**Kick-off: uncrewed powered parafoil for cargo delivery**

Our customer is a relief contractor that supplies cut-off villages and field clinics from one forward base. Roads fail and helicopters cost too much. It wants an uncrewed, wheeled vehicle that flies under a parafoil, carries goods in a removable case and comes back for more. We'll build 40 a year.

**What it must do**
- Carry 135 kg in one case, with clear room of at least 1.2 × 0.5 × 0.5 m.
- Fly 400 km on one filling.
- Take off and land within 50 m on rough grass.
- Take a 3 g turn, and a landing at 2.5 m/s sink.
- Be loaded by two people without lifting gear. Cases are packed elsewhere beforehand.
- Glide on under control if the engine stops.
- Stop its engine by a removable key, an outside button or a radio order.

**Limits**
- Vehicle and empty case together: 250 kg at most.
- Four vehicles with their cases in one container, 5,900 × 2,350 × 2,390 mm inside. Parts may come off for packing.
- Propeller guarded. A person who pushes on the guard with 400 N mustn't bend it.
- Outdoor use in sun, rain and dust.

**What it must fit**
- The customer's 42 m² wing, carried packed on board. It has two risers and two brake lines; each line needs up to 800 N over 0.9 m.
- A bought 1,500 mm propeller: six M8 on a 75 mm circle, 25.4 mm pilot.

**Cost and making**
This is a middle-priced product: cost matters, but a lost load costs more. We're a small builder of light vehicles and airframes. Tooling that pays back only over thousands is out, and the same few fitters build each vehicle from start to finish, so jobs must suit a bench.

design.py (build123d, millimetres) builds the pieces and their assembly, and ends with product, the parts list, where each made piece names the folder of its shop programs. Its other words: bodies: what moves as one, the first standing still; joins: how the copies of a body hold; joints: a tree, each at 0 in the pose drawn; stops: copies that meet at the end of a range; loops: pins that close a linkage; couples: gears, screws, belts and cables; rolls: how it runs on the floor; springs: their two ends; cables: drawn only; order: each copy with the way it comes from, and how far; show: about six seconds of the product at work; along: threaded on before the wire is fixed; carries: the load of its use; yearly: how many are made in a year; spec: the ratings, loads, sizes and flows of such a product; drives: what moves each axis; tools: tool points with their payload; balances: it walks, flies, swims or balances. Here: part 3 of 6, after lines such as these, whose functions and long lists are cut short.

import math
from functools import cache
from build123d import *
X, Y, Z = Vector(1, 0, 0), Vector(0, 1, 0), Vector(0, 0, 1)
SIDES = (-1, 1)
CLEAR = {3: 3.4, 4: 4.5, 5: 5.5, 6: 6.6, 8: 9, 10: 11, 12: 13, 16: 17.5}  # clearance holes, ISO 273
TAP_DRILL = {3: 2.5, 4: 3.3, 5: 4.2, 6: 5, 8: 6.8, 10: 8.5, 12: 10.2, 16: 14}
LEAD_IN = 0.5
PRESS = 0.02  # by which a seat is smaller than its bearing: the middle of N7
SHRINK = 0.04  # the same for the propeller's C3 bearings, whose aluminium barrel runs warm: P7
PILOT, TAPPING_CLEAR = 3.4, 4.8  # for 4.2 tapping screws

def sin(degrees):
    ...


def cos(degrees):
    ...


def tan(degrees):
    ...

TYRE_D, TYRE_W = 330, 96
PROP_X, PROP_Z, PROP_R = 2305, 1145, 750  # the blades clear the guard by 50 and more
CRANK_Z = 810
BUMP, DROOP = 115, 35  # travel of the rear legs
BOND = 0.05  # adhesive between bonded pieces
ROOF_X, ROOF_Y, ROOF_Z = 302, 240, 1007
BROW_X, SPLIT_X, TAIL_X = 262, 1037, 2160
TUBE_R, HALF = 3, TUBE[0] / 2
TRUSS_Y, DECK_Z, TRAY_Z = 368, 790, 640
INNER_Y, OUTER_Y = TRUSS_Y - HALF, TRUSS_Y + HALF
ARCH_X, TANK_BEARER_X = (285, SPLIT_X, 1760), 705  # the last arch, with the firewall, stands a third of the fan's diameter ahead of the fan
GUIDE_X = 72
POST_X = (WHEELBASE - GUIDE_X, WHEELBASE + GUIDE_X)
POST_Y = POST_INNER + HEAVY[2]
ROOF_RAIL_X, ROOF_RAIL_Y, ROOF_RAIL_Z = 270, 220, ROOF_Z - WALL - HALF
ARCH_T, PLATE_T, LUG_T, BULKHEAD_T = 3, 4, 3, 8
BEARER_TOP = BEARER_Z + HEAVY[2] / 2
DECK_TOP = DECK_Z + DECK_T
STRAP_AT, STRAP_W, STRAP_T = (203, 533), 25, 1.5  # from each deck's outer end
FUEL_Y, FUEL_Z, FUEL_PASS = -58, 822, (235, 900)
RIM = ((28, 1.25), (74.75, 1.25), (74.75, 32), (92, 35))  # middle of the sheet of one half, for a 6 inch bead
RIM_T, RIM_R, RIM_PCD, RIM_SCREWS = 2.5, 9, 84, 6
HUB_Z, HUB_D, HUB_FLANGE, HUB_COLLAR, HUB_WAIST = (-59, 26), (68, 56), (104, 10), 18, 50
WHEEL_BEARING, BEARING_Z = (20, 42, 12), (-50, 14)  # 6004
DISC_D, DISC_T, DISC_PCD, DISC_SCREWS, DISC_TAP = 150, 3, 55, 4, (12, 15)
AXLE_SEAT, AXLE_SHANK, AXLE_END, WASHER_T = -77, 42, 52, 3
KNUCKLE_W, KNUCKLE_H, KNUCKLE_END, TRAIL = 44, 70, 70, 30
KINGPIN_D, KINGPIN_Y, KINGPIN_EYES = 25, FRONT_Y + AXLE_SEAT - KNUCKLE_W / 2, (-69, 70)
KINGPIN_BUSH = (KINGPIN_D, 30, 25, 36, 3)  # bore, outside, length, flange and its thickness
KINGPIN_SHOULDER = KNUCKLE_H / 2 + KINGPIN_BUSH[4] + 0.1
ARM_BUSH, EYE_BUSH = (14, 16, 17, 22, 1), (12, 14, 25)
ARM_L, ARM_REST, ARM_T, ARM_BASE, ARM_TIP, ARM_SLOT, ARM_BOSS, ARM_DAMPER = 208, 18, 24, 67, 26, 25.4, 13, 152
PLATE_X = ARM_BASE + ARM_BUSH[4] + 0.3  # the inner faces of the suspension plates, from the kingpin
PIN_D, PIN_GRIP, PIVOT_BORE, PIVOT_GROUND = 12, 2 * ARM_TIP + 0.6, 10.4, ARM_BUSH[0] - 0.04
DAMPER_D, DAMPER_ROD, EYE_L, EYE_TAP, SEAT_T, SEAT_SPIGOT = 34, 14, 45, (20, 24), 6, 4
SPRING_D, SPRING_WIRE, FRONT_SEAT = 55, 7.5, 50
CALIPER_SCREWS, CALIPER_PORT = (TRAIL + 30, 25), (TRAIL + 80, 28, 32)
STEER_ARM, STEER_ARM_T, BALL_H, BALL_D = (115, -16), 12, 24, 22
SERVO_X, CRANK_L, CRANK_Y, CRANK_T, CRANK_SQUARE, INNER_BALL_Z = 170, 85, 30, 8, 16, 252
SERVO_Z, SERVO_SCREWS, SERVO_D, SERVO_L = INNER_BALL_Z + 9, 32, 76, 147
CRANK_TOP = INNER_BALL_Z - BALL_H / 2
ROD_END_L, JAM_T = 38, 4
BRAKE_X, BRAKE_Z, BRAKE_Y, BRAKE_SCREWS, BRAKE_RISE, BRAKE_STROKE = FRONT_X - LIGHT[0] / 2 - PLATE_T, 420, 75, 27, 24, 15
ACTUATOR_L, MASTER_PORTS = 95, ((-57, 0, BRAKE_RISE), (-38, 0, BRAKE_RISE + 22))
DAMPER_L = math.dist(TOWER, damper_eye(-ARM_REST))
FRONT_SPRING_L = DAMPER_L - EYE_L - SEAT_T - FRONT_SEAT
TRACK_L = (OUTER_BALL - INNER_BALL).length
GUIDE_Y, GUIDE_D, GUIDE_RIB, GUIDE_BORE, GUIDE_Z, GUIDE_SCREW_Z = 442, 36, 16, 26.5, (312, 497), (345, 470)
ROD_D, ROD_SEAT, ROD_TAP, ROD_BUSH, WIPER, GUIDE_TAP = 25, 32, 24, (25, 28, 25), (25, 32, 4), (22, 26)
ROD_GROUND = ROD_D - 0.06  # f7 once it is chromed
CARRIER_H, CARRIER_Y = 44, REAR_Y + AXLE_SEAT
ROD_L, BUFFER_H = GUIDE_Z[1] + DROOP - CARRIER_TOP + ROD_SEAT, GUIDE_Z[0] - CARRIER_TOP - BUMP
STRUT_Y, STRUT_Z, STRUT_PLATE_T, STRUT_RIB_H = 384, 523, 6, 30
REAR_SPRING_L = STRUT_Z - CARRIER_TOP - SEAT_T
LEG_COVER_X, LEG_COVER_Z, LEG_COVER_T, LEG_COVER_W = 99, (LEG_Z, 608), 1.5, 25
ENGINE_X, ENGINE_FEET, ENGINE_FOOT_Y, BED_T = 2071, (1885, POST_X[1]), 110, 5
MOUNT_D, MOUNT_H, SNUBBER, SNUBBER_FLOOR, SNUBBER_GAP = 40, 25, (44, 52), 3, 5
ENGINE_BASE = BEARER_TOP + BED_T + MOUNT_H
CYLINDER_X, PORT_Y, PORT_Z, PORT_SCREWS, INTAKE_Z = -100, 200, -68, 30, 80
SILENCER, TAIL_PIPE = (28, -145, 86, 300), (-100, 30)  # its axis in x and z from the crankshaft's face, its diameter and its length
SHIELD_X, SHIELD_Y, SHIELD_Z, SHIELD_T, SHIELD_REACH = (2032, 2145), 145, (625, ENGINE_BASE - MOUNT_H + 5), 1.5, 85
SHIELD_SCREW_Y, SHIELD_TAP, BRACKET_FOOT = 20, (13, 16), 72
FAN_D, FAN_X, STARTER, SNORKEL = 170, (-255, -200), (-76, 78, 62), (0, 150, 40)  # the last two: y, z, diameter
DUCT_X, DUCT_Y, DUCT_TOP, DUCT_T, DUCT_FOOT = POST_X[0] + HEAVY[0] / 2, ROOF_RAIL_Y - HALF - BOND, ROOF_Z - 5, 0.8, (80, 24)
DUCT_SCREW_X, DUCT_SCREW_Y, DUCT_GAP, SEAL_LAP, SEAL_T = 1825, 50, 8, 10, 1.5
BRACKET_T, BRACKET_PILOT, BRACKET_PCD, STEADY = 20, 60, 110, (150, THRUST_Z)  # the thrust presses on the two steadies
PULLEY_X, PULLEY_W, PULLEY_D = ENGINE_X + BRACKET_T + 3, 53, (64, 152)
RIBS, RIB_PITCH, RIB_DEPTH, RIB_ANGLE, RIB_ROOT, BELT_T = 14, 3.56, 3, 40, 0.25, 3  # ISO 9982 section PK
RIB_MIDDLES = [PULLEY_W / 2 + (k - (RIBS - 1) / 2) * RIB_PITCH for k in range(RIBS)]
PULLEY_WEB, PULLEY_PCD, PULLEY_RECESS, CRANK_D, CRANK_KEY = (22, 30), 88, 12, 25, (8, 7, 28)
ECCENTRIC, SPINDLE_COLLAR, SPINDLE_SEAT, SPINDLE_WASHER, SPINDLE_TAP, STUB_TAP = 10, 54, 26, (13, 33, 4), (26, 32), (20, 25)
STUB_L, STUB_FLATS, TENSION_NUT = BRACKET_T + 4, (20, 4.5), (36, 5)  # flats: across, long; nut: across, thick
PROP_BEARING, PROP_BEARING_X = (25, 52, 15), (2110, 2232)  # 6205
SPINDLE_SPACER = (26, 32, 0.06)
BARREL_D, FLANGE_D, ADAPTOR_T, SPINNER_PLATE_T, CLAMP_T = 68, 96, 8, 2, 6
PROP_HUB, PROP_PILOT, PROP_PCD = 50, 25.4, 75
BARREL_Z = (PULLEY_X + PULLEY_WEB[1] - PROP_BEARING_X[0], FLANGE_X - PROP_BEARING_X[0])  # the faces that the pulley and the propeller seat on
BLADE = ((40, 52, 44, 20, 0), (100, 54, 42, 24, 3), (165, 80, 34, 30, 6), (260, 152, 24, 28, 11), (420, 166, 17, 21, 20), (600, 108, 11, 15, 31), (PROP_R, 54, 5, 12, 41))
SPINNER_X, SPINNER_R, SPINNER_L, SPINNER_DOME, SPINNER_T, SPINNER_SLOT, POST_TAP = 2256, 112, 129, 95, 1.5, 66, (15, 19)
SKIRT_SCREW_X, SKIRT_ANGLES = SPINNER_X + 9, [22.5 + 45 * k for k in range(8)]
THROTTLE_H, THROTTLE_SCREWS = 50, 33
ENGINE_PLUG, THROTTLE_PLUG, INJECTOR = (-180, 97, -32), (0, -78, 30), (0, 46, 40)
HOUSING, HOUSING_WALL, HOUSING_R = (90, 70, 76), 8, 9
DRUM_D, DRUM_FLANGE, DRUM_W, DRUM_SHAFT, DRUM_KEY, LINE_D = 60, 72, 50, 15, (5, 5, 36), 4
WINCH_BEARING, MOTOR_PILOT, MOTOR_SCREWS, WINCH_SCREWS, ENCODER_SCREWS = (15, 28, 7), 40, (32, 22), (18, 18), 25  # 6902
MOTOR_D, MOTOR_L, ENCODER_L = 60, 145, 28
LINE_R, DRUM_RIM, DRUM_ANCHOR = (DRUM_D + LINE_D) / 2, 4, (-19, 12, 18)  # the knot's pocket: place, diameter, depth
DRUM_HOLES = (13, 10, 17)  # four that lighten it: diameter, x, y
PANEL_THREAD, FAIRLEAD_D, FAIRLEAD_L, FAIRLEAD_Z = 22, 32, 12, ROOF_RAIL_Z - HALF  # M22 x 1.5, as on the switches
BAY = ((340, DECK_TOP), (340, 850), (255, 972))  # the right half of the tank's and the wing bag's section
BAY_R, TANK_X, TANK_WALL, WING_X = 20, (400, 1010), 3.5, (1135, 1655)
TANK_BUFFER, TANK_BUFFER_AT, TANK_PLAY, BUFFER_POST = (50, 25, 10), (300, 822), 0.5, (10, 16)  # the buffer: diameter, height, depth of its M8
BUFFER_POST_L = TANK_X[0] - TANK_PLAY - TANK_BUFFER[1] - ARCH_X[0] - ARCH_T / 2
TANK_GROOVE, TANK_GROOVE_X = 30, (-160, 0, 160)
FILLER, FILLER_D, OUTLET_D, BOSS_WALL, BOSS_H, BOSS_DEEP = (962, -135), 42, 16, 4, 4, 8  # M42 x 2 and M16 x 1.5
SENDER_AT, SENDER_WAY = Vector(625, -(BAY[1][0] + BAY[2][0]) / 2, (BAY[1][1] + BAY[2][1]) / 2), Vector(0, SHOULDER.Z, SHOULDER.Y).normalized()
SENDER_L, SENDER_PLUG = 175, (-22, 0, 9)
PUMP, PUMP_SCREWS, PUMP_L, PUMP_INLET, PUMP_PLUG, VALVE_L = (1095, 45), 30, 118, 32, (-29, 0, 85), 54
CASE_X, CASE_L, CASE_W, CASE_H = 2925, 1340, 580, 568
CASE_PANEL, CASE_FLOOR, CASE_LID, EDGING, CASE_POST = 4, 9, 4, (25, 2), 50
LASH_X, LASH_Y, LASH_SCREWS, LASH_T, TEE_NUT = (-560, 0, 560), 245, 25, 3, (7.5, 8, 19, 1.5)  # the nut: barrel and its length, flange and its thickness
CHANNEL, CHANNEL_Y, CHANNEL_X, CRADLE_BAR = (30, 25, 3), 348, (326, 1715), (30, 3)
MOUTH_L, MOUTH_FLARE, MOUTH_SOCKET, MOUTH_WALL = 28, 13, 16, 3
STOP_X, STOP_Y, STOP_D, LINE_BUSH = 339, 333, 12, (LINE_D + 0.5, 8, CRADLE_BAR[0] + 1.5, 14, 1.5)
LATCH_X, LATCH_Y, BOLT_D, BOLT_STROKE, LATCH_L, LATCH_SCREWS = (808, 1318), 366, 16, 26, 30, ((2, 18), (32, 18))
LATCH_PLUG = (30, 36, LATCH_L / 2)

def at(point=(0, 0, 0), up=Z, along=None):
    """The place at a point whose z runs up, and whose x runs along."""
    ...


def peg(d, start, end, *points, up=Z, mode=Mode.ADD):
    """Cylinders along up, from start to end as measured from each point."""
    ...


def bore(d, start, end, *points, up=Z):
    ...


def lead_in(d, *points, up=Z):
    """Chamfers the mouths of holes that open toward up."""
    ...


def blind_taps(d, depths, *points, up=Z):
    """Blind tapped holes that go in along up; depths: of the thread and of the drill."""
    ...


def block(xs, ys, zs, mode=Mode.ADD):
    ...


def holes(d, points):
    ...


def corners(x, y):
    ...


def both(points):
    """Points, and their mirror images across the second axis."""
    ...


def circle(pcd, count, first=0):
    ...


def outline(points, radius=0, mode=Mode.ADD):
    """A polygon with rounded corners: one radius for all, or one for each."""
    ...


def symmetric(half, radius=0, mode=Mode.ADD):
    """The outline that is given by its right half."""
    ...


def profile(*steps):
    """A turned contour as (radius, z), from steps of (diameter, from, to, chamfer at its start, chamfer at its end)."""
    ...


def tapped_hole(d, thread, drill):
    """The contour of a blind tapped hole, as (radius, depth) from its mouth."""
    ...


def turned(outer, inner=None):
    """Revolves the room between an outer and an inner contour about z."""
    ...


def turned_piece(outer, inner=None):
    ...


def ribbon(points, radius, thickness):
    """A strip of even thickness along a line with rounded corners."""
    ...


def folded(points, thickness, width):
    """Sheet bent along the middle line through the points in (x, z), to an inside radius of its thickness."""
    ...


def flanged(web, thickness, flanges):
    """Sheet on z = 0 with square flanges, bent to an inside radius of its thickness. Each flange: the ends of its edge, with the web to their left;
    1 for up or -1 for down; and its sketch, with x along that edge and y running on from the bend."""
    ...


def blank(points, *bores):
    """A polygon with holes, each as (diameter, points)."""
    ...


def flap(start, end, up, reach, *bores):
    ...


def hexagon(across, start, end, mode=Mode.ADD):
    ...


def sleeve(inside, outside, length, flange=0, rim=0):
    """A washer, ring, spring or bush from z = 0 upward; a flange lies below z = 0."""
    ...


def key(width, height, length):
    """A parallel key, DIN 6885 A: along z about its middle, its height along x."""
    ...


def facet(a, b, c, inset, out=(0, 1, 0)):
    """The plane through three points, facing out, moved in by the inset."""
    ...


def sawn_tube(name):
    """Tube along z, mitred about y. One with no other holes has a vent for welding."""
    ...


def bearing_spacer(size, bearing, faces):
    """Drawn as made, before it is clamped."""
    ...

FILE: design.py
def make_tyre():
    """A ribbed tyre with its tube; its beads lie in the rim's corners."""
    tread, lip = TYRE_D / 2, (RIM[3][0] + 0.22, RIM[3][1] - RIM_T / 2)
    bead = [(RIM[1][0] + RIM_T / 2, 0), (RIM[2][0] + RIM_T / 2, RIM[2][1] - 1.05), lip]
    with BuildPart() as part:
        with BuildSketch(Plane.XZ):
            with BuildLine():
                FilletPolyline(*bead, radius=RIM_R - RIM_T / 2)
                ThreePointArc(lip, (122, TYRE_W / 2), (150, 36))
                RadiusArc((150, 36), (tread, 0), 50.7)
                mirror(about=Plane.XZ)
            make_face()
            with Locations(*[(tread + 1 - z * z / 100, z) for z in (-24, -8, 8, 24)]):
                RectangleRounded(9, 4, 1.5, mode=Mode.SUBTRACT)
        revolve(axis=Axis.Z)
    return part.part


def make_brake_disc():
    with BuildPart() as part:
        with BuildSketch():
            Circle(DISC_D / 2)
            holes(WHEEL_BEARING[1] + 1, [(0, 0)])
            holes(CLEAR[5], circle(DISC_PCD, DISC_SCREWS))
            holes(20, circle(86, 8, 22.5))
            holes(5, circle(130, 16))
        extrude(amount=DISC_T)
    return part.part


# ---------------------------------------------------------------- front suspension and steering
def knuckle_outline(arm):
    half, (x, y) = KNUCKLE_W / 2, STEER_ARM
    with BuildSketch() as sketch:
        if arm:
            outline([(-half, -half), (KNUCKLE_END, -half), (x + 12, y - 14), (x + 12, y + 11), (KNUCKLE_END, 12), (KNUCKLE_END, half), (-half, half)], (half - 1, 0, 11, 11, 8, 0, half - 1))
        else:
            outline([(-half, -half), (KNUCKLE_END, -half), (KNUCKLE_END, half), (-half, half)], (half - 1, 0, 0, half - 1))
    return sketch.sketch


def make_knuckle():
    """z is the kingpin and y the way out to the wheel. Turned over, it is the other side's."""
    x, z = CALIPER_SCREWS
    with BuildPart() as part:
        extrude(knuckle_outline(False), KNUCKLE_H / 2, both=True)
        extrude(knuckle_outline(True), STEER_ARM_T / 2, both=True)
        bore(KINGPIN_BUSH[1], -KNUCKLE_H, KNUCKLE_H)
        for s in SIDES:
            lead_in(KINGPIN_BUSH[1], (0, 0, s * KNUCKLE_H / 2), up=Z * s)
        bore(8, -KNUCKLE_H, KNUCKLE_H, STEER_ARM)
        bore(WHEEL_BEARING[0], -KNUCKLE_W, KNUCKLE_W, (TRAIL, 0, 0), up=Y)
        lead_in(WHEEL_BEARING[0], (TRAIL, KNUCKLE_W / 2, 0), up=Y)
        bore(CLEAR[6], -KNUCKLE_W, KNUCKLE_W, *[(x, 0, s * z) for s in SIDES], up=Y)
    return part.part


def kingpin_blank():
    d, low, high, shoulder = KINGPIN_D - 0.03, KINGPIN_EYES[0] - 14, KINGPIN_EYES[1] + 14, KINGPIN_SHOULDER
    groove = -shoulder - 1.3  # for a circlip DIN 471 25
    return turned_piece(profile((d, low, groove, 1), (23.9, groove, -shoulder), (d, -shoulder, shoulder), (34, shoulder, shoulder + 5, 0, 1), (d, shoulder + 5, high, 0, 1)))


def make_kingpin():
    with BuildPart() as part:
        add(kingpin_blank())
        bore(EYE_BUSH[1], -KINGPIN_D, KINGPIN_D, *[(0, 0, z) for z in KINGPIN_EYES], up=X)
    return part.part


def wishbone_outline():
    leg, tip, slot = ARM_BASE - ARM_BUSH[2] + ARM_BUSH[4], ARM_L + ARM_BOSS, ARM_DAMPER - 31
    with BuildSketch() as sketch:
        edge = [(11, slot - 22), (leg, 10), (leg, -ARM_BOSS), (ARM_BASE, -ARM_BOSS), (ARM_BASE, 20), (ARM_TIP, ARM_DAMPER - 20), (ARM_TIP, tip), (ARM_SLOT / 2, tip), (ARM_SLOT / 2, slot)]
        symmetric(edge, (9, 20, 1, 1, 20, 30, 1, 1, 7))
    return sketch.sketch


def make_wishbone():
    with BuildPart() as part:
        extrude(wishbone_outline(), ARM_T / 2, both=True)
        bore(ARM_BUSH[1], -ARM_BASE, ARM_BASE, up=X)
        bore(PIN_D, -ARM_TIP, ARM_TIP, (0, ARM_DAMPER), (0, ARM_L), up=X)
        for s in SIDES:
            lead_in(PIN_D, (s * ARM_TIP, ARM_DAMPER), (s * ARM_TIP, ARM_L), up=X * s)
            lead_in(ARM_BUSH[1], (s * ARM_BASE, 0), up=X * s)
    return part.part


def make_pivot_sleeve():
    """A wishbone turns on it; its bolt clamps it between the suspension plates, so that both take the wheel's drag."""
    return sleeve(PIVOT_BORE, PIVOT_GROUND, 2 * PLATE_X)


def make_short_pin():
    """Its head lies below z = 0; the groove takes an E-clip DIN 6799 9."""
    d, groove = PIN_D - 0.04, PIN_GRIP + 1.15
    return turned_piece(profile((18, -3, 0, 0.5), (d, 0, PIN_GRIP), (9, PIN_GRIP, groove), (d, groove, PIN_GRIP + 5, 0, 1)))


def damper_eye_blank():
    return turned_piece(profile((EYE_BUSH[2], -13, EYE_L, 0, 0.5)), [(0, -13), *[(r, EYE_L - deep) for r, deep in tapped_hole(12, *EYE_TAP)[::-1]]])


def make_damper_eye():
    """z runs up the damper from the pin, which lies along x."""
    with BuildPart() as part:
        add(damper_eye_blank())
        bore(EYE_BUSH[1], -20, 20, up=X)
    return part.part


def make_spring_seat():
    return turned_piece(profile((SPRING_D, 0, SEAT_T, 0.5, 0.5), (SPRING_D - 2 * SPRING_WIRE - 1, SEAT_T, SEAT_T + SEAT_SPIGOT, 0, 1)), profile((12.2, 0, SEAT_T + SEAT_SPIGOT)))


def make_front_spring():
    # Each coil spring is drawn as the tube that it fills
    return sleeve(SPRING_D - 2 * SPRING_WIRE, SPRING_D, FRONT_SPRING_L)


def make_rear_spring():
    return sleeve(SPRING_D - 2 * SPRING_WIRE, SPRING_D, REAR_SPRING_L)


FRONT_ROD_END = DAMPER_L - EYE_L - SEAT_T - SEAT_SPIGOT


def make_front_damper():
    """z runs down the damper from its upper eye."""
    width = 2 * (ARM_TIP - PLATE_T) - 0.6
    with BuildPart() as part:
        turned(profile((20, 0, 22), (DAMPER_D, 22, FRONT_SEAT - 6, 3), (SPRING_D, FRONT_SEAT - 6, FRONT_SEAT), (39, FRONT_SEAT, FRONT_SEAT + 8), (DAMPER_D, FRONT_SEAT + 8, 190, 0, 2)))
        peg(24, -width / 2, width / 2, up=X)
        bore(PIN_D, -width, width, up=X)
        bore(DAMPER_ROD + 0.06, 30, 190)
    return part.part


def make_front_damper_rod():
    return turned_piece(profile((DAMPER_ROD, 120, FRONT_ROD_END), (12, FRONT_ROD_END, FRONT_ROD_END + 26, 0, 1)))


def make_caliper():
    """In the knuckle's frame; it straddles the disc behind the axle."""
    x, z = CALIPER_SCREWS
    face, disc = KNUCKLE_W / 2, KNUCKLE_W / 2 + HUB_Z[0] - AXLE_SEAT
    with BuildPart() as part:
        with BuildSketch(Plane.XZ.offset(-face)):
            outline([(x - 7, -z - 8), (TRAIL + 90, -24), (TRAIL + 90, 24), (x - 7, z + 8), (x - 7, 17), (x + 8, 10), (x + 8, -10), (x - 7, -17)], 5)
        extrude(amount=-11)
        block((TRAIL + 54, TRAIL + 90), (face + 11, disc + 15), (-22, 22))
        block((0, TRAIL + DISC_D / 2 + 2), (disc - DISC_T - 0.3, disc + 0.3), (-30, 30), Mode.SUBTRACT)
        peg(9, -2 * CALIPER_PORT[2], 0, CALIPER_PORT)
        bore(6, face, face + 11, *[(x, 0, s * z) for s in SIDES], up=Y)
    return part.part


def make_steering_servo():
    with BuildPart() as part:
        with BuildSketch():
            RectangleRounded(80, 80, 8)
            holes(CLEAR[6], corners(SERVO_SCREWS, SERVO_SCREWS))
        extrude(amount=8)
        turned(profile((SERVO_D, 8, 75), (SERVO_D - 8, 75, 135, 0, 4)))
        peg(16, 135, SERVO_L)
        bore(30.1, 0, 12)
    return part.part


def make_steering_servo_shaft():
    end = CRANK_TOP - SERVO_Z
    with BuildPart() as part:
        peg(30, end, 11.9)
        with BuildSketch(Plane.XY.offset(end)):
            RectangleRounded(CRANK_SQUARE, CRANK_SQUARE, 2)
        extrude(amount=0.5 - CRANK_T)
        bore(10, end - CRANK_T, end + 16)
    return part.part


def make_steering_crank():
    with BuildPart() as part:
        with BuildSketch():
            edge = [(18, 20), (-CRANK_L - 12, CRANK_Y + 14), (-CRANK_L - 12, CRANK_Y - 14), (-40, 8)]
            outline([*edge, *[(x, -y) for x, y in edge[::-1]]], (16, 11, 11, 7, 7, 11, 11, 16))
            RectangleRounded(CRANK_SQUARE + 0.2, CRANK_SQUARE + 0.2, 1.5, mode=Mode.SUBTRACT)
            holes(8, [(-CRANK_L, s * CRANK_Y) for s in SIDES])
        extrude(amount=CRANK_T)
    return part.part


def make_rod_end():
    """Its ball lies at the origin, on a bolt along x; its shank runs along z."""
    with BuildPart() as part:
        peg(BALL_D + 8, -4, 4, up=X)
        turned(profile((8, 12, 18), (13, 18, ROD_END_L, 2)))
        Sphere(BALL_D / 2 + 0.02, rotation=(0, 90, 0), mode=Mode.SUBTRACT)
        bore(8, ROD_END_L - 18, ROD_END_L)
    return part.part


def make_rod_end_ball():
    with BuildPart() as part:
        Sphere(BALL_D / 2)
        peg(12, -BALL_H / 2, BALL_H / 2)
        bore(8, -BALL_H, BALL_H)
    return part.part


TRACK_SHOULDER = ROD_END_L + JAM_T + 3


def make_track_rod():
    start, end = ROD_END_L - 13, TRACK_L - ROD_END_L + 13
    shoulders = (TRACK_SHOULDER + 3, TRACK_L - TRACK_SHOULDER - 3)
    return turned_piece(profile((8, start, TRACK_SHOULDER, 1), (6.2, TRACK_SHOULDER, shoulders[0]), (12, *shoulders, 0.5, 0.5), (6.2, shoulders[1], shoulders[1] + 3), (8, shoulders[1] + 3, end, 0, 1)))


def brake_flange():
    with BuildSketch() as flange:
        RectangleRounded(30, 2 * BRAKE_SCREWS + 16, 6)
        holes(CLEAR[6], [(0, s * BRAKE_SCREWS) for s in SIDES])
    extrude(flange.sketch, 6)
    block((-15, 15), (-12, 12), (6, BRAKE_RISE))


def make_brake_actuator():
    """It stands on z = 0 and pushes toward -x."""
    with BuildPart() as part:
        brake_flange()
        peg(38, -35, 85, (0, 0, BRAKE_RISE), up=X)
        peg(14, 85, ACTUATOR_L, (0, 0, BRAKE_RISE), up=X)
        bore(10.06, -35, 20, (0, 0, BRAKE_RISE), up=X)
    return part.part


def make_brake_actuator_rod():
    with BuildPart() as part:
        peg(10, 25 - 2 * BRAKE_Y, 20, (0, 0, BRAKE_RISE), up=X)
    return part.part


def make_master_cylinder():
    with BuildPart() as part:
        brake_flange()
        peg(26, -45, 40, (0, 0, BRAKE_RISE), up=X)
        peg(10, 0, 12, MASTER_PORTS[0], up=X)
        peg(10, -22, 0, MASTER_PORTS[1])
        peg(12, 0, 22, (-30, 0, BRAKE_RISE), up=-Y)
        peg(28, 22, 56, (-32, 0, BRAKE_RISE), up=-Y)
        bore(10.2, 25 - BRAKE_STROKE, 40, (0, 0, BRAKE_RISE), up=X)
    return part.part


# ---------------------------------------------------------------- rear legs
def guide_section():
    with BuildSketch() as sketch:
        Circle(GUIDE_D / 2)
        Rectangle(GUIDE_RIB, GUIDE_Y - POST_Y, align=(Align.CENTER, Align.MAX))
        fillet(sketch.vertices().filter_by(lambda v: v.Y < -1), 1.5)
    return sketch.sketch


def make_guide():
    with BuildPart() as part:
        extrude(guide_section(), GUIDE_Z[1] - GUIDE_Z[0])
        bore(GUIDE_BORE, 0, GUIDE_Z[1])
        for z, way in ((0, Z), (GUIDE_Z[1] - GUIDE_Z[0], -Z)):
            bore(ROD_BUSH[1], 0, WIPER[2] + ROD_BUSH[2], (0, 0, z), up=way)
            bore(WIPER[1], 0, WIPER[2], (0, 0, z), up=way)
            lead_in(ROD_BUSH[1], Z * z + way * WIPER[2], up=-way)
            lead_in(WIPER[1], (0, 0, z), up=-way)
        blind_taps(8, GUIDE_TAP, *[(0, POST_Y - GUIDE_Y, z - GUIDE_Z[0]) for z in GUIDE_SCREW_Z], up=Y)
    return part.part


def make_leg_rod():
    """A thick-walled tube, tapped M16 at both ends."""
    return turned_piece(profile((ROD_GROUND, 0, ROD_L, 1, 1)), profile((16, 0, ROD_TAP), (TAP_DRILL[16], ROD_TAP, ROD_L - ROD_TAP), (16, ROD_L - ROD_TAP, ROD_L)))


def make_rod_washer():
    return sleeve(16.5, GUIDE_D - 1, WASHER_T)


def carrier_outline():
    with BuildSketch() as sketch:
        symmetric([(20, STRUT_Y - GUIDE_Y - 22), (26, -19), (GUIDE_X + 19, -19), (GUIDE_X + 19, 19), (30, 19), (20, CARRIER_Y - GUIDE_Y)], (8, 12, 18, 18, 12, 4))
    return sketch.sketch


CARRIER_BORES = (CARRIER_Y - GUIDE_Y - AXLE_SHANK - 1, CARRIER_Y - GUIDE_Y - AXLE_SHANK - 11)


def make_carrier():
    """Joins a leg's two rods to its axle; y runs outboard from the rods."""
    with BuildPart() as part:
        extrude(carrier_outline(), CARRIER_H / 2, both=True)
        bore(ROD_D, CARRIER_H / 2 - ROD_SEAT, CARRIER_H, *both([(GUIDE_X, 0)]))
        lead_in(ROD_D, *[(x, y, CARRIER_H / 2) for x, y in both([(GUIDE_X, 0)])])
        bore(CLEAR[16], -CARRIER_H, CARRIER_H, *both([(GUIDE_X, 0)]))
        bore(CLEAR[12], -CARRIER_H, CARRIER_H, (0, STRUT_Y - GUIDE_Y))
        bore(WHEEL_BEARING[0], CARRIER_BORES[0], 50, up=Y)
        lead_in(WHEEL_BEARING[0], (0, CARRIER_Y - GUIDE_Y, 0), up=Y)
        bore(CLEAR[10], -100, 0, up=Y)
        bore(18, -100, CARRIER_BORES[1], up=Y)
    return part.part


REAR_ROD_END = REAR_SPRING_L - SEAT_SPIGOT


def make_rear_damper():
    """z runs down the damper from the plate that it hangs on."""
    with BuildPart() as part:
        turned(profile((12, -STRUT_PLATE_T - 18, 0, 1), (39, 0, 8), (DAMPER_D, 8, 185, 0, 2)))
        bore(DAMPER_ROD + 0.06, 10, 185)
    return part.part


def make_rear_damper_rod():
    return turned_piece(profile((DAMPER_ROD, 10 + BUMP + 3, REAR_ROD_END), (12, REAR_ROD_END, REAR_SPRING_L + SEAT_T + CARRIER_H + 18, 0, 1)))


LEG_COVER_LINE = [(x * (LEG_COVER_X - LEG_COVER_T / 2), z) for x, z in ((-1, LEG_COVER_W), (-1, LEG_COVER_T / 2), (1, LEG_COVER_T / 2), (1, LEG_COVER_W))]


def make_leg_cover():
    """Closes the inside of a leg; y runs up from its middle."""
    with BuildPart() as part:
        folded(LEG_COVER_LINE, LEG_COVER_T, LEG_COVER_Z[1] - LEG_COVER_Z[0])
        bore(CLEAR[8], 0, LEG_COVER_T, *both([(GUIDE_X, z - sum(LEG_COVER_Z) / 2) for z in GUIDE_SCREW_Z]))
    return part.part


# ---------------------------------------------------------------- engine and propeller drive
ENGINE_TAPS = [(x - ENGINE_X, s * ENGINE_FOOT_Y, ENGINE_BASE - CRANK_Z) for x in ENGINE_FEET for s in SIDES]
PORT_TAPS = [(CYLINDER_X, s * PORT_Y + t * PORT_SCREWS, PORT_Z) for s in SIDES for t in SIDES]
INTAKE_TAPS = [(CYLINDER_X + s * THROTTLE_SCREWS, 0, INTAKE_Z) for s in SIDES]
FACE_TAPS = [(0, y, z) for y, z in circle(BRACKET_PCD, 4)]


def make_engine():
    """A twin-cylinder boxer with its fan, generator and starter. The origin is the middle of its driving face."""
    base = ENGINE_BASE - CRANK_Z
    with BuildPart() as part:
        peg(136, -200, 0, up=X)
        peg(BRACKET_PILOT - 0.1, 0, 6, up=X)
        peg(FAN_D, *FAN_X, up=X)
        block((CYLINDER_X - 45, CYLINDER_X + 45), (-30, 30), (0, INTAKE_Z))
        for x in ENGINE_FEET:
            with BuildSketch(Plane.YZ.offset(x - ENGINE_X)):
                symmetric([(ENGINE_FOOT_Y + 20, base), (ENGINE_FOOT_Y + 20, base + 26), (45, -45)], (0, 6, 0))
                symmetric([(60, base - 1), (40, base + 35)], (0, 10), Mode.SUBTRACT)
            extrude(amount=16, both=True)
        peg(84, -262, 262, (CYLINDER_X, 0, 0), up=Y)
        for s in SIDES:
            peg(124, 0, 4, *[(CYLINDER_X, s * y, 0) for y in range(92, 261, 18)], up=Y * s)
            peg(24, 262, 305, (CYLINDER_X, 0, 0), up=Y * s)
            block((CYLINDER_X - 24, CYLINDER_X + 24), (s * (PORT_Y - 41), s * (PORT_Y + 41)), (PORT_Z, 0))
        peg(STARTER[2], FAN_X[0], -165, (0, *STARTER[:2]), up=X)
        peg(20, -ENGINE_PLUG[1], ENGINE_PLUG[1], (ENGINE_PLUG[0], 0, ENGINE_PLUG[2]), up=Y)
        bore(32.1, -20, 6, up=X)
        bore(8, 0, 22, *ENGINE_TAPS, *PORT_TAPS)
        bore(6, -16, 0, *INTAKE_TAPS)
        bore(8, -22, 0, *FACE_TAPS, up=X)
    return part.part


CRANK_SEAT = (PULLEY_X - ENGINE_X, PULLEY_X - ENGINE_X + PULLEY_W - PULLEY_RECESS)
CRANK_KEY_PLACE = Location((CRANK_D / 2 - 4, 0, sum(CRANK_SEAT) / 2))


def make_crankshaft():
    end = CRANK_SEAT[1] - 1
    with BuildPart() as part:
        turned(profile((32, -19.9, CRANK_SEAT[0]), (CRANK_D - 0.02, CRANK_SEAT[0], end, 0, 1)))
        add(CRANK_KEY_PLACE * key(*CRANK_KEY), mode=Mode.SUBTRACT)
        bore(12, end - 26, end)
    return part.part

def make_exhaust():
    """Two headers that pass well outside the mounts, a silencer that lies across the tail, and its pipe; in the engine's frame."""
    x, z, size, long = SILENCER
    with BuildPart() as part:
        peg(size, -long / 2, long / 2, (x, 0, z), up=Y)
        peg(TAIL_PIPE[1], 0, TAIL_X + 24 - ENGINE_X - x, (x, TAIL_PIPE[0], z), up=X)
        for s in SIDES:
            with BuildSketch(Plane.XY.offset(PORT_Z)):
                with Locations((CYLINDER_X, s * PORT_Y)):
                    RectangleRounded(46, 2 * PORT_SCREWS + 20, 12)
            extrude(amount=-8)
            with BuildLine() as path:
                FilletPolyline((CYLINDER_X, s * PORT_Y, PORT_Z - 4), (CYLINDER_X, s * PORT_Y, z + 10), (x, s * PORT_Y, z + 10), (x, s * (long / 2 - 5), z + 10), radius=45)
            with BuildSketch(Plane(path.line @ 0, z_dir=-Z)):
                Circle(18)
            sweep(path=path.line)
        bore(CLEAR[8], -8, 0, *PORT_TAPS)
        bore(TAIL_PIPE[1] - 3, size / 2, size + 20, (x, TAIL_PIPE[0], z), up=X)
    return part.part


def make_throttle_body():
    """With its servo and injector; the spindle lies along y."""
    with BuildPart() as part:
        with BuildSketch():
            SlotOverall(2 * THROTTLE_SCREWS + 20, 52)
            holes(CLEAR[6], both([(THROTTLE_SCREWS, 0)]))
        extrude(amount=8)
        turned(profile((48, 8, THROTTLE_H), (44, THROTTLE_H, THROTTLE_H + 12, 0, 1)))
        block((-20, 20), (-70, -20), (12, 46))
        peg(12, 0, 10, THROTTLE_PLUG, up=Y)
        peg(12, -26, 0, INJECTOR, up=Y)
        bore(38, 0, THROTTLE_H + 12)
        bore(8.1, -34, 30, (0, 0, THROTTLE_H / 2), up=Y)
    return part.part


def make_throttle_plate():
    with BuildPart() as part:
        peg(8, -33.9, 22, (0, 0, THROTTLE_H / 2), up=Y)
        peg(37.4, -0.6, 0.6, (0, 0, THROTTLE_H / 2))
    return part.part


def make_air_box():
    """Clipped to the throttle body, in whose frame it is drawn; its snorkel draws cold air from the duct."""
    mouth, front = (0, 0, SNORKEL[1] - INTAKE_Z), FAN_X[0] + 15 - CYLINDER_X
    with BuildPart() as part:
        turned(profile((64, THROTTLE_H, THROTTLE_H + 48, 0, 4)))
        peg(SNORKEL[2], front, 0, mouth, up=X)
        bore(44, THROTTLE_H, THROTTLE_H + 44)
        bore(SNORKEL[2] - 4, front, 0, mouth, up=X)
    return part.part


def duct_openings(margin):
    """Round the fan, the starter and the snorkel, in (y, z)."""
    with BuildSketch() as sketch:
        for y, z, d in ((0, 0, FAN_D), STARTER, SNORKEL):
            with Locations((y, CRANK_Z + z)):
                Circle(d / 2 + margin)
    return sketch.sketch


def duct_sheet():
    """The web, in (y, z), and its flanges, which reach forward to the firewall and lie on the front bearer."""
    y, low, top, (tab, foot) = DUCT_Y - 2 * DUCT_T, BEARER_TOP + BED_T + 1, DUCT_TOP - 2 * DUCT_T, DUCT_FOOT
    bend, sill = DUCT_X - DUCT_T, BEARER_TOP + 2 * DUCT_T
    reach, short, step = bend - ARCH_X[2] - ARCH_T / 2 - 1, bend - ARCH_X[2] - HALF - 0.5, DECK_Z + 2
    with BuildSketch() as web:
        symmetric([(tab, sill), (tab, low), (y, low), (y, top)])
        add(duct_openings(DUCT_GAP), mode=Mode.SUBTRACT)
    flanges = [flap((y, top), (-y, top), -1, reach), flap((-tab, sill), (tab, sill), -1, foot, (TAPPING_CLEAR, [(tab + s * DUCT_SCREW_Y, bend - POST_X[0]) for s in SIDES]))]
    for s, start, end in ((1, low, top), (-1, top, low)):
        edge = [(abs(z - start), v) for z, v in ((low, 0), (top, 0), (top, reach), (step, reach), (step, short), (low, short))]
        flanges.append(((s * y, start), (s * y, end), -1, blank(edge, (TAPPING_CLEAR, [(abs(ROOF_RAIL_Z - start), bend - DUCT_SCREW_X)]))))
    return web.sketch, DUCT_T, flanges


def make_air_duct():
    """Parts cold air from hot: the fan draws from the open cargo tunnel through it, and blows out through the tail."""
    with BuildPart() as part:
        flanged(*duct_sheet())
    return part.part


def make_duct_seal():
    """Cut undersize, so that its lips bear on the engine."""
    with BuildPart() as part:
        with BuildSketch():
            add(duct_openings(DUCT_GAP + SEAL_LAP))
            symmetric([(SNORKEL[2] / 2, CRANK_Z), (SNORKEL[2] / 2, CRANK_Z + SNORKEL[1])])
            add(duct_openings(-0.3), mode=Mode.SUBTRACT)
        extrude(amount=SEAL_T)
    return part.part


def shield_sheet():
    """The web, in (y, z); its sides pass the rear mounts, and its roof lies between the silencer and the belt."""
    y, (low, step), top = SHIELD_Y, SHIELD_Z, CRANK_Z - BRACKET_FOOT - 2 * SHIELD_T
    bend = SHIELD_X[0] + 2 * SHIELD_T
    with BuildSketch() as web:
        symmetric([(y - 6, low), (y - 6, step), (y, step), (y, top)], (6, 0, 0, 0))
    roof = flap((y, top), (-y, top), 1, SHIELD_X[1] - bend, (CLEAR[5], [(y + s * SHIELD_SCREW_Y, ENGINE_X + BRACKET_T / 2 - bend) for s in SIDES]))
    return web.sketch, SHIELD_T, [roof, flap((y, step), (y, top), -1, SHIELD_REACH), flap((-y, top), (-y, step), -1, SHIELD_REACH)]


def make_heat_shield():
    with BuildPart() as part:
        flanged(*shield_sheet())
    return part.part


def bobbin(d, high, thread, stud):
    """A rubber mount with a stud on top and a tapped hole below."""
    return turned_piece(profile((d, 0, 2), (d - 3, 2, high - 2), (d, high - 2, high), (thread, high, high + stud, 0, 0.5)), [(thread / 2, 0), (thread / 2, 0.4 * high + 2), (0, 0.4 * high + 2), (0, high + stud)])


def make_engine_mount():
    return bobbin(MOUNT_D, MOUNT_H, 8, 16)


def make_snubber():
    """A cup round a steady: the bracket meets its rim before the spinner can come near the guard."""
    (inside, outside), high = SNUBBER, SNUBBER_FLOOR + MOUNT_H - SNUBBER_GAP
    return turned_piece(profile((outside, 0, high, 0.5, 0.5)), profile((CLEAR[8], 0, SNUBBER_FLOOR), (inside, SNUBBER_FLOOR, high, 0, -0.5)))


SHIELD_TAPS = [(s * SHIELD_SCREW_Y, -BRACKET_FOOT, BRACKET_T / 2) for s in SIDES]


def bracket_blank():
    top, (y, z), ear = PROP_Z - CRANK_Z, (STEADY[0], STEADY[1] - CRANK_Z), SNUBBER[1] / 2
    with BuildPart() as part:
        with BuildSketch():
            edge = [(50, -BRACKET_FOOT), (76, -30), (76, z - 45), (y + ear, z - ear), (y + ear, z + ear), (62, z + 40), (38, top + 28)]
            symmetric(edge, (25, 40, 25, 22, 22, 25, 24))
            symmetric([(52, 82), (52, z + 14), (26, top - 52)], (14, 30, 14), Mode.SUBTRACT)
            holes(BRACKET_PILOT, [(0, 0)])
            holes(SPINDLE_SEAT, [(ECCENTRIC, top)])
            holes(CLEAR[8], circle(BRACKET_PCD, 4))
            holes(8, both([(y, z)]))
        extrude(amount=BRACKET_T)
    return part.part


def make_reduction_bracket():
    """Stands on the engine's face and carries the propeller's spindle; its origin is the crankshaft."""
    with BuildPart() as part:
        add(bracket_blank())
        blind_taps(5, SHIELD_TAP, *SHIELD_TAPS, up=Y)
    return part.part


def spindle_blank():
    """z runs aft from the bracket's rear face."""
    first, last = (x - ENGINE_X - BRACKET_T for x in PROP_BEARING_X)
    end = last + PROP_BEARING[2] - 0.5
    outer = profile((SPINDLE_COLLAR, -STUB_L, 6, 0, 1), (32, 6, first), (PROP_BEARING[0] - 0.01, first, end, 0, 1))
    return turned_piece(outer, [(0, -STUB_L), *[(r, end - deep) for r, deep in tapped_hole(12, *SPINDLE_TAP)[::-1]]])


def make_spindle():
    """Its stub is eccentric: turning it in the bracket tightens the belt."""
    with BuildPart() as part:
        add(spindle_blank())
        bore(SPINDLE_COLLAR, -STUB_L, 0)
        add(Pos(ECCENTRIC, 0) * turned_piece(profile((SPINDLE_SEAT - 0.03, -STUB_L, 0, LEAD_IN))))
        for s in SIDES:
            block((-25, 25), (s * STUB_FLATS[0] / 2, s * 25), (-STUB_L, STUB_FLATS[1] - STUB_L), Mode.SUBTRACT)
        blind_taps(12, STUB_TAP, (ECCENTRIC, 0, -STUB_L))
    return part.part


def make_tension_nut():
    """Sits on the stub's flats: a 36 mm spanner holds the belt taut by it while the screw clamps the spindle."""
    with BuildPart() as part:
        with BuildSketch():
            RegularPolygon(TENSION_NUT[0] / 2, 6, major_radius=False)
            with BuildSketch(mode=Mode.SUBTRACT):
                Circle(SPINDLE_SEAT / 2 + 0.3)
                Rectangle(2 * SPINDLE_SEAT, STUB_FLATS[0] + 0.4, mode=Mode.INTERSECT)
        extrude(amount=TENSION_NUT[1])
    return part.part


def make_spindle_washer():
    return sleeve(*SPINDLE_WASHER)


def make_spindle_spacer():
    return bearing_spacer(SPINDLE_SPACER, PROP_BEARING, PROP_BEARING_X)


def barrel_blank():
    """z runs aft from the front bearing's face."""
    (first, last), (_, seat, width), (web, end) = PROP_BEARING_X, PROP_BEARING, BARREL_Z
    outer = profile((BARREL_D - 0.05, 0, web, 1), (102, web, web + 12, 0.5), (62, web + 12, end - 28), (FLANGE_D, end - 28, end, 0, 0.5))
    return turned_piece(outer, profile((seat - SHRINK, 0, width, -0.5), (46, width, last - first), (seat - SHRINK, last - first, end, 0, -0.5)))


def make_barrel():
    web, end = BARREL_Z
    with BuildPart() as part:
        add(barrel_blank())
        bore(6, web, web + 12, *circle(PULLEY_PCD, 6))
        bore(8, end - 28, end, *circle(PROP_PCD, 6))
    return part.part


def ribs(d, depth):
    """The line of the belt's ribs on a pulley, as (radius, z)."""
    mouth, root = (RIB_ROOT + (RIB_DEPTH - deep) * tan(RIB_ANGLE / 2) for deep in (0, depth))
    return [(d / 2 - deep, z + half) for z in RIB_MIDDLES for deep, half in ((0, -mouth), (depth, -root), (depth, root), (0, mouth))]


def ribbed(d):
    """The rim of a pulley, as a turned contour."""
    return [(d / 2 - 1, 0), (d / 2, 1), *ribs(d, RIB_DEPTH), (d / 2, PULLEY_W - 1), (d / 2 - 1, PULLEY_W)]


def small_pulley_blank():
    seat = PULLEY_W - PULLEY_RECESS
    return turned_piece(ribbed(PULLEY_D[0]), profile((CRANK_D, 0, seat, -0.5), (44, seat, PULLEY_W, 0, -0.5)))


CRANK_KEYWAY = CRANK_D / 2 + 3.3  # DIN 6885


def make_small_pulley():
    with BuildPart() as part:
        add(small_pulley_blank())
        block((0, CRANK_KEYWAY), (-CRANK_KEY[0] / 2, CRANK_KEY[0] / 2), (0, PULLEY_W), Mode.SUBTRACT)
    return part.part


def large_pulley_blank():
    inside = PULLEY_D[1] - 16
    return turned_piece(ribbed(PULLEY_D[1]), profile((inside, 0, PULLEY_WEB[0], -0.5), (BARREL_D, *PULLEY_WEB, -0.5, -0.5), (inside, PULLEY_WEB[1], PULLEY_W, 0, -0.5)))


def make_large_pulley():
    with BuildPart() as part:
        add(large_pulley_blank())
        bore(CLEAR[6], *PULLEY_WEB, *circle(PULLEY_PCD, 6))
    return part.part


def make_belt():
    """x runs from the crankshaft to the propeller; z is that of the pulleys."""
    apart, (small, large) = PROP_Z - CRANK_Z, (d / 2 for d in PULLEY_D)
    lean = math.degrees(math.asin((large - small) / apart))
    a, b = (Vector(x - r * sin(lean), r * cos(lean)) for x, r in ((0, small), (apart, large)))
    inside = ribs(0, RIB_DEPTH - 0.8)
    with BuildPart() as part:
        with BuildLine() as path:
            Line(a, b)
            ThreePointArc(b, (apart + large, 0), (b.X, -b.Y))
            Line((b.X, -b.Y), (a.X, -a.Y))
            ThreePointArc((a.X, -a.Y), (-small, 0), a)
        with BuildSketch(Plane(a, x_dir=a, z_dir=b - a)):
            outline([*inside, (BELT_T, inside[-1][1]), (BELT_T, inside[0][1])])
        sweep(path=path.wire())
    return part.part


def adaptor_blank():
    return turned_piece(profile((PROP_BEARING[1] - SHRINK - 0.03, -4, 0, 0.5), (FLANGE_D, 0, ADAPTOR_T, 0.5, 0.5), (PROP_PILOT - 0.05, ADAPTOR_T, ADAPTOR_T + 16, 0, 1)))


def make_prop_adaptor():
    with BuildPart() as part:
        add(adaptor_blank())
        bore(CLEAR[8], 0, ADAPTOR_T, *circle(PROP_PCD, 6))
    return part.part


def make_clamp_plate():
    with BuildPart() as part:
        with BuildSketch():
            Circle(FLANGE_D / 2 + 2)
            holes(CLEAR[8], [(0, 0), *circle(PROP_PCD, 6)])
        extrude(amount=CLAMP_T)
    return part.part


def aerofoil(radius, chord, thick, pitch, rake):
    """A blade's section; the blade runs along y, and z is aft."""
    plane = Plane((0, radius, rake), x_dir=X.rotate(Axis.Y, pitch), z_dir=Y)
    blunt = max(thick / chord - 0.25, 0) / 0.6
    shape = [(cos(t), sin(t) * (1 + 0.45 * (1 - blunt) * cos(t))) for t in range(0, 360, 30)]
    return Face(Wire([Edge.make_spline([plane.from_local_coords((u * chord / 2, v * thick / 2)) for u, v in shape], periodic=True, parameters=list(range(13)))]))


def make_propeller():
    with BuildPart() as part:
        blade = loft([aerofoil(*row) for row in BLADE], ruled=True)
        add(blade, rotation=(0, 0, 180))
        peg(FLANGE_D + 8, -PROP_HUB / 2, PROP_HUB / 2)
        for s in SIDES:
            bore(FLANGE_D + 8, s * PROP_HUB / 2, s * PROP_HUB)
        bore(PROP_PILOT, -PROP_HUB, PROP_HUB)
        bore(8.2, -PROP_HUB, PROP_HUB, *circle(PROP_PCD, 6))
    return part.part


SPINNER_LINE = ((CLEAR[8] / 2, SPINNER_T / 2), (SPINNER_R - SPINNER_T / 2, SPINNER_T / 2), (SPINNER_R - SPINNER_T / 2, SPINNER_L))
SPINNER_POST_L = SPINNER_X + SPINNER_L - SPINNER_T - PROP_X - PROP_HUB / 2 - CLAMP_T


def blade_slot():
    """In the spinner's (x, z); it runs out through the rim."""
    first = SPINNER_X + SPINNER_L - PROP_X - 3
    with BuildSketch() as sketch:
        with Locations((0, (first + SPINNER_L) / 2)):
            SlotCenterToCenter(SPINNER_L - first, SPINNER_SLOT, rotation=90)
    return sketch.sketch


def skirt_holes(z):
    for angle in SKIRT_ANGLES:
        bore(CLEAR[5], SPINNER_R - 10, SPINNER_R + 1, (0, 0, z), up=X.rotate(Axis.Z, angle))


def make_spinner():
    """Its tip is at z = 0."""
    with BuildPart() as part:
        revolve(Plane.XZ * ribbon(SPINNER_LINE, SPINNER_DOME, SPINNER_T), Axis.Z)
        extrude(Plane.XZ * blade_slot(), SPINNER_R + 1, both=True, mode=Mode.SUBTRACT)
        skirt_holes(SPINNER_X + SPINNER_L - SKIRT_SCREW_X)
    return part.part


PLATE_FACE, PLATE_R, PLATE_BEND = PROP_X - PROP_HUB / 2, SPINNER_R - SPINNER_T - BOND - SPINNER_PLATE_T / 2, 6
PLATE_LINE = ((PROP_PILOT / 2 + 0.1, SPINNER_PLATE_T / 2), (PLATE_R, SPINNER_PLATE_T / 2), (PLATE_R, PLATE_FACE - SPINNER_X))


def make_spinner_plate():
    """Its rim is the hoop that holds the spinner's slotted skirt against its own whirl; z runs forward from the propeller."""
    with BuildPart() as part:
        revolve(Plane.XZ * ribbon(PLATE_LINE, PLATE_BEND, SPINNER_PLATE_T), Axis.Z)
        bore(CLEAR[8], 0, SPINNER_PLATE_T, *circle(PROP_PCD, 6))
        skirt_holes(PLATE_FACE - SKIRT_SCREW_X)
    return part.part


def make_spinner_post():
    with BuildPart() as part:
        turned(profile((24, 0, SPINNER_POST_L, 0.5, 0.5)))
        blind_taps(8, POST_TAP, (0, 0, 0))
        blind_taps(8, POST_TAP, (0, 0, SPINNER_POST_L), up=-Z)
    return part.part


# ---------------------------------------------------------------- winches
# A winch's frame: z along the drum toward the motor, x away from the arch that it is screwed to.
WINCH_FACE, WINCH_SHOULDER = HOUSING[1] / 2, 25
DRUM_KEY_PLACE = Location((DRUM_SHAFT / 2 - 3, 0, 0))
DRUM_KEYWAY = DRUM_SHAFT / 2 + 2.3  # DIN 6885


def make_winch_housing():
    """Its walls stand closer to the drum's flanges than the line is thick, so a slack line stays on the drum."""
    wide, deep, long = HOUSING
    with BuildPart() as part:
        with BuildSketch(Plane.XZ):
            RectangleRounded(wide, deep, HOUSING_R)
            RectangleRounded(wide - 2 * HOUSING_WALL, deep - 2 * HOUSING_WALL, HOUSING_R - HOUSING_WALL, mode=Mode.SUBTRACT)
        extrude(amount=long / 2, both=True)
        bore(MOTOR_PILOT, 0, WINCH_FACE)
        bore(WINCH_BEARING[1] - PRESS, 1 - WINCH_FACE, 0)
        bore(WINCH_SHOULDER, -WINCH_FACE, 0)
        lead_in(MOTOR_PILOT, (0, 0, WINCH_FACE))
        lead_in(WINCH_BEARING[1] - PRESS, (0, 0, HOUSING_WALL - WINCH_FACE))
        bore(5, 0, WINCH_FACE, *corners(*MOTOR_SCREWS))
        bore(4, -WINCH_FACE, 0, *both([(ENCODER_SCREWS, 0)]))
        bore(6, -wide / 2, 0, *[(0, y, z) for z, y in corners(*WINCH_SCREWS)], up=X)
    return part.part


def drum_blank():
    """Its boss stands against the bearing's inner ring."""
    half, inside, boss = DRUM_W / 2, DRUM_W / 2 - DRUM_RIM, HOUSING_WALL + 0.3 - WINCH_FACE
    outer = profile((21, boss, -half), (DRUM_FLANGE, -half, -inside, 0.5), (DRUM_D, -inside, inside), (DRUM_FLANGE, inside, half, 0, 0.5))
    return turned_piece(outer, profile((DRUM_SHAFT, boss, half, -0.5, -0.5)))


def make_drum():
    x, d, deep = DRUM_ANCHOR
    with BuildPart() as part:
        add(drum_blank())
        block((0, DRUM_KEYWAY), (-DRUM_KEY[0] / 2, DRUM_KEY[0] / 2), (-DRUM_W, DRUM_W), Mode.SUBTRACT)
        add(Pos(x, 0, DRUM_W / 2 - deep) * turned_piece([(0, -0.3 * d), (d / 2, 0), (d / 2, deep)], [(0, 0), (0, deep)]), mode=Mode.SUBTRACT)
        bore(LINE_D + 1, -DRUM_D / 2, x, (0, 0, DRUM_W / 2 - deep + 6), up=X)
        bore(DRUM_HOLES[0], -DRUM_W, DRUM_W, *corners(*DRUM_HOLES[1:]))
    return part.part


def make_gearmotor():
    """Brushless, with its driver, on a planetary gearhead; its face is at z = 0."""
    x, y = MOTOR_SCREWS
    with BuildPart() as part:
        with BuildSketch():
            RectangleRounded(2 * x + 14, MOTOR_D, 6)
            holes(CLEAR[5], corners(x, y))
        extrude(amount=8)
        turned(profile((MOTOR_PILOT - 0.05, -4, 0, 0.5), (64, 0, 62), (MOTOR_D, 62, MOTOR_L - 10, 0, 3), (18, MOTOR_L - 10, MOTOR_L)))
        bore(20.1, -4, 10)
    return part.part


def make_gearmotor_shaft():
    """In the winch's frame; its end carries the encoder's magnet."""
    with BuildPart() as part:
        turned(profile((DRUM_SHAFT - 0.02, 1 - WINCH_FACE, DRUM_W / 2, 0.5), (20, DRUM_W / 2, WINCH_FACE + 9.9)))
        add(DRUM_KEY_PLACE * key(*DRUM_KEY), mode=Mode.SUBTRACT)
    return part.part


def make_encoder():
    with BuildPart() as part:
        with BuildSketch():
            SlotOverall(2 * ENCODER_SCREWS + 14, 38)
            holes(CLEAR[4], both([(ENCODER_SCREWS, 0)]))
        extrude(amount=4)
        turned(profile((WINCH_SHOULDER - 0.2, -1, 0), (36, 0, 20, 0, 2), (12, 20, ENCODER_L)))
        bore(22, -1, 1)
    return part.part


def make_fairlead():
    """Both mouths are flared, so that the line meets no edge from whichever side the wing pulls."""
    top, waist, flare = ROOF_Z + 6 - FAIRLEAD_Z, LINE_D, 10
    with BuildPart() as part:
        turned(profile((PANEL_THREAD, -FAIRLEAD_L, 0, 1), (FAIRLEAD_D, 0, top, 0, 1)), profile((2 * waist, -FAIRLEAD_L, top)))
        for end, radius in ((0, 4), (-1, flare)):
            fillet(part.edges().filter_by(GeomType.CIRCLE).group_by(SortBy.RADIUS)[0].sort_by(Axis.Z)[end], radius)
    return part.part


def make_ring_nut():
    with BuildPart() as part:
        hexagon(27, 0, 6)
        bore(PANEL_THREAD, 0, 6)
    return part.part


# ---------------------------------------------------------------- tank and wing
def bay_body(xs, inset):
    with BuildPart() as part:
        with BuildSketch(Plane.YZ.offset(xs[0] + inset)):
            symmetric(BAY, BAY_R)
            if inset:
                offset(amount=-inset)
        extrude(amount=xs[1] - xs[0] - 2 * inset)
        fillet([edge for end in part.faces().filter_by(Axis.X) for edge in end.edges()], BAY_R / 2 + 2 - inset)
    return part.part


@cache
def tank_body(inset):
    """Grooves stiffen its top and its bottom."""
    with BuildPart() as part:
        add(bay_body(TANK_X, inset))
        bore(TANK_GROOVE + 2 * inset, -400, 400, *[(sum(TANK_X) / 2 + x, 0, z) for x in TANK_GROOVE_X for z in (DECK_TOP - 6, BAY[2][1] + 6)], up=Y)
        lips = [e for e in part.edges() if abs(e.center().X - sum(TANK_X) / 2) < TANK_GROOVE_X[-1] + TANK_GROOVE and e.bounding_box().size.Y > 1]
        fillet(lips, 10 - inset)
    return part.part


TANK_PORTS = ((FILLER_D, Vector(*FILLER, BAY[2][1]), Z), (OUTLET_D, Vector(TANK_X[1], FUEL_Y, FUEL_Z), X), (OUTLET_D, SENDER_AT, SENDER_WAY))


def make_tank():
    with BuildPart() as part:
        add(tank_body(0))
        add(tank_body(TANK_WALL), mode=Mode.SUBTRACT)
        for d, point, out in TANK_PORTS:
            bore(d + 2 * BOSS_WALL, -10, 0, point, up=out)
    return part.part


def make_tank_buffer():
    """Its steel foot, with the thread, lies at z = 0."""
    d, high, deep = TANK_BUFFER
    return turned_piece(profile((d, 0, high, 0, 2)), [(4, 0), (4, deep), (0, deep), (0, high)])


def make_buffer_post():
    return sleeve(*BUFFER_POST, BUFFER_POST_L)


def make_wing_bag():
    return bay_body(WING_X, 0)


def make_strap():
    """Goes round the tank or the wing's bag, and under the deck."""
    loop = [(BAY[0][0], DECK_Z), *BAY[1:]]
    with BuildPart() as part:
        with BuildSketch(Plane.YZ):
            symmetric(loop, (0.1, BAY_R, BAY_R))
            offset(amount=STRAP_T)
            symmetric(loop, (0.1, BAY_R, BAY_R), Mode.SUBTRACT)
        extrude(amount=STRAP_W / 2, both=True)
    return part.part


FILLER_L = ROOF_Z + 10 - BAY[2][1] - BOSS_H


def tank_boss(d):
    """Spin-welded into the tank, and low enough to pass under the roof rails."""
    return turned_piece(profile((d + 2 * BOSS_WALL, -BOSS_DEEP, 0, 1), (d + 4 * BOSS_WALL, 0, BOSS_H)), profile((d, -BOSS_DEEP, BOSS_H)))


def make_filler_neck():
    return turned_piece(profile((FILLER_D, -10, 0, 1), (FILLER_D + 10, 0, 6), (FILLER_D, 6, FILLER_L, 0, 1)), profile((FILLER_D - 8, -10, FILLER_L)))


def make_filler_cap():
    return turned_piece(profile((FILLER_D + 18, -9, 3, 0, 2)), [(FILLER_D / 2, -9), (FILLER_D / 2, 0), (0, 0), (0, 3)])


def make_fuel_valve():
    return turned_piece(profile((OUTLET_D, -10, 0, 1), (22, 0, 4), (18, 4, VALVE_L - 10), (8, VALVE_L - 10, VALVE_L)), profile((5, -10, VALVE_L)))


def make_level_sender():
    with BuildPart() as part:
        turned(profile((12, -SENDER_L, -10), (OUTLET_D, -10, 0, 1), (30, 0, 16, 0, 2)))
        peg(8, 0, 12, SENDER_PLUG, up=X)
    return part.part


def make_fuel_pump():
    with BuildPart() as part:
        with BuildSketch():
            RectangleRounded(24, 2 * PUMP_SCREWS + 16, 5)
            holes(CLEAR[5], [(0, s * PUMP_SCREWS) for s in SIDES])
        extrude(amount=3)
        turned(profile((42, 0, 105, 0, 3), (8, 105, PUMP_L)))
        peg(8, -PUMP_INLET, 0, (0, 0, FUEL_Z - DECK_TOP), up=X)
        peg(10, 0, 12, PUMP_PLUG, up=X)
    return part.part


# ---------------------------------------------------------------- cradle and cargo case
def channel_section():
    high, wide, wall = CHANNEL
    return [(0, 0), (0, high), (-wide, high), (-wide, high - wall), (-wall, high - wall), (-wall, wall), (-wide, wall), (-wide, 0)]


def make_cradle_channel():
    """Along x from its front end; it opens toward -y, and z = 0 is its middle."""
    with BuildPart() as part:
        with BuildSketch(Plane.YZ):
            outline([(y, z - CHANNEL[0] / 2) for y, z in channel_section()])
        extrude(amount=CHANNEL_X[1] - CHANNEL_X[0])
        bore(CLEAR[6], -CHANNEL[0], CHANNEL[0], (STOP_X - CHANNEL_X[0], STOP_Y - CHANNEL_Y))
    return part.part


def make_channel_mouth():
    """Caps a channel's rear end, in whose frame it is drawn, and funnels a runner in."""
    (high, wide, wall), out = CHANNEL, CHANNEL[0] / 2 + MOUTH_WALL
    with BuildPart() as part:
        with BuildSketch(Plane.XZ.offset(-MOUTH_WALL)):
            edge = [(-MOUTH_SOCKET, out), (0, out), (MOUTH_L, high / 2 + MOUTH_FLARE)]
            outline([*edge, *[(x, -z) for x, z in edge[::-1]]])
        extrude(amount=wide + MOUTH_WALL)
        block((-MOUTH_SOCKET, 0), (-wide, 0.15), (-high / 2 - 0.15, high / 2 + 0.15), Mode.SUBTRACT)
        for x, back, half in ((0, -wall, high / 2 - wall), (MOUTH_L, MOUTH_WALL - 2, high / 2 - wall + MOUTH_FLARE)):
            with BuildSketch(Plane.YZ.offset(x)):
                outline([(back, -half), (back, half), (-wide, half), (-wide, -half)])
        loft(mode=Mode.SUBTRACT)
        split(bisect_by=facet((0, -wide, 0), (0, -wide, 1), (MOUTH_L, 9 - wide, 0), 0))
    return part.part


def make_cradle_bar():
    return sawn_tube("cradle bar")


LATCH_FACE = INNER_Y - 1.5 - LATCH_Y


def make_latch():
    """A cargo bolt with its screw drive. x is outboard along the bolt, and y up; the load crosses the bolt and leaves the drive alone."""
    with BuildPart() as part:
        with BuildSketch():
            outline([(LATCH_FACE, -30), (46, -30), (46, 28), (LATCH_FACE, 28)], 4)
        extrude(amount=LATCH_L)
        peg(10, -8, 0, LATCH_PLUG, up=Y)
        bore(BOLT_D + 0.06, LATCH_FACE, 43, (0, 0, LATCH_L / 2), up=X)
        bore(CLEAR[6], 0, LATCH_L, *LATCH_SCREWS)
    return part.part


def make_latch_bolt():
    with BuildPart() as part:
        add(at((LATCH_FACE, 0, LATCH_L / 2), X) * turned_piece([(4, 0), (BOLT_D / 2, 7), (BOLT_D / 2, 54)]))
    return part.part


def sheet_of(length, width, thickness, bores=()):
    with BuildPart() as part:
        with BuildSketch():
            Rectangle(length, width)
            for d, points in bores:
                holes(d, points)
        extrude(amount=thickness)
    return part.part


# The case's frame is CASE_L by CASE_W over its edging, and its panels lie inside that.
INSIDE_L, INSIDE_W = CASE_L - 2 * EDGING[1], CASE_W - 2 * EDGING[1]
PANEL_Z = (EDGING[1] + CASE_FLOOR, CASE_H)
EDGINGS = {"corner": CASE_H - EDGING[0], "long": CASE_L, "short": CASE_W}


LASH_HOLES = [(x + t * LASH_SCREWS, s * LASH_Y) for x in LASH_X for s in SIDES for t in SIDES]


def make_case_floor():
    return sheet_of(INSIDE_L, INSIDE_W, CASE_FLOOR, [(TEE_NUT[0], LASH_HOLES)])


def make_lashing_ring():
    # Drawn in one piece, with its ring folded flat toward -y
    with BuildPart() as part:
        with BuildSketch():
            RectangleRounded(2 * LASH_SCREWS + 18, 22, 5)
            holes(CLEAR[6], both([(LASH_SCREWS, 0)]))
        extrude(amount=LASH_T)
        block((-9, 9), (-16, -2), (0, 10))
        with Locations((0, -26, 4.5)):
            Torus(17, 3)
    return part.part
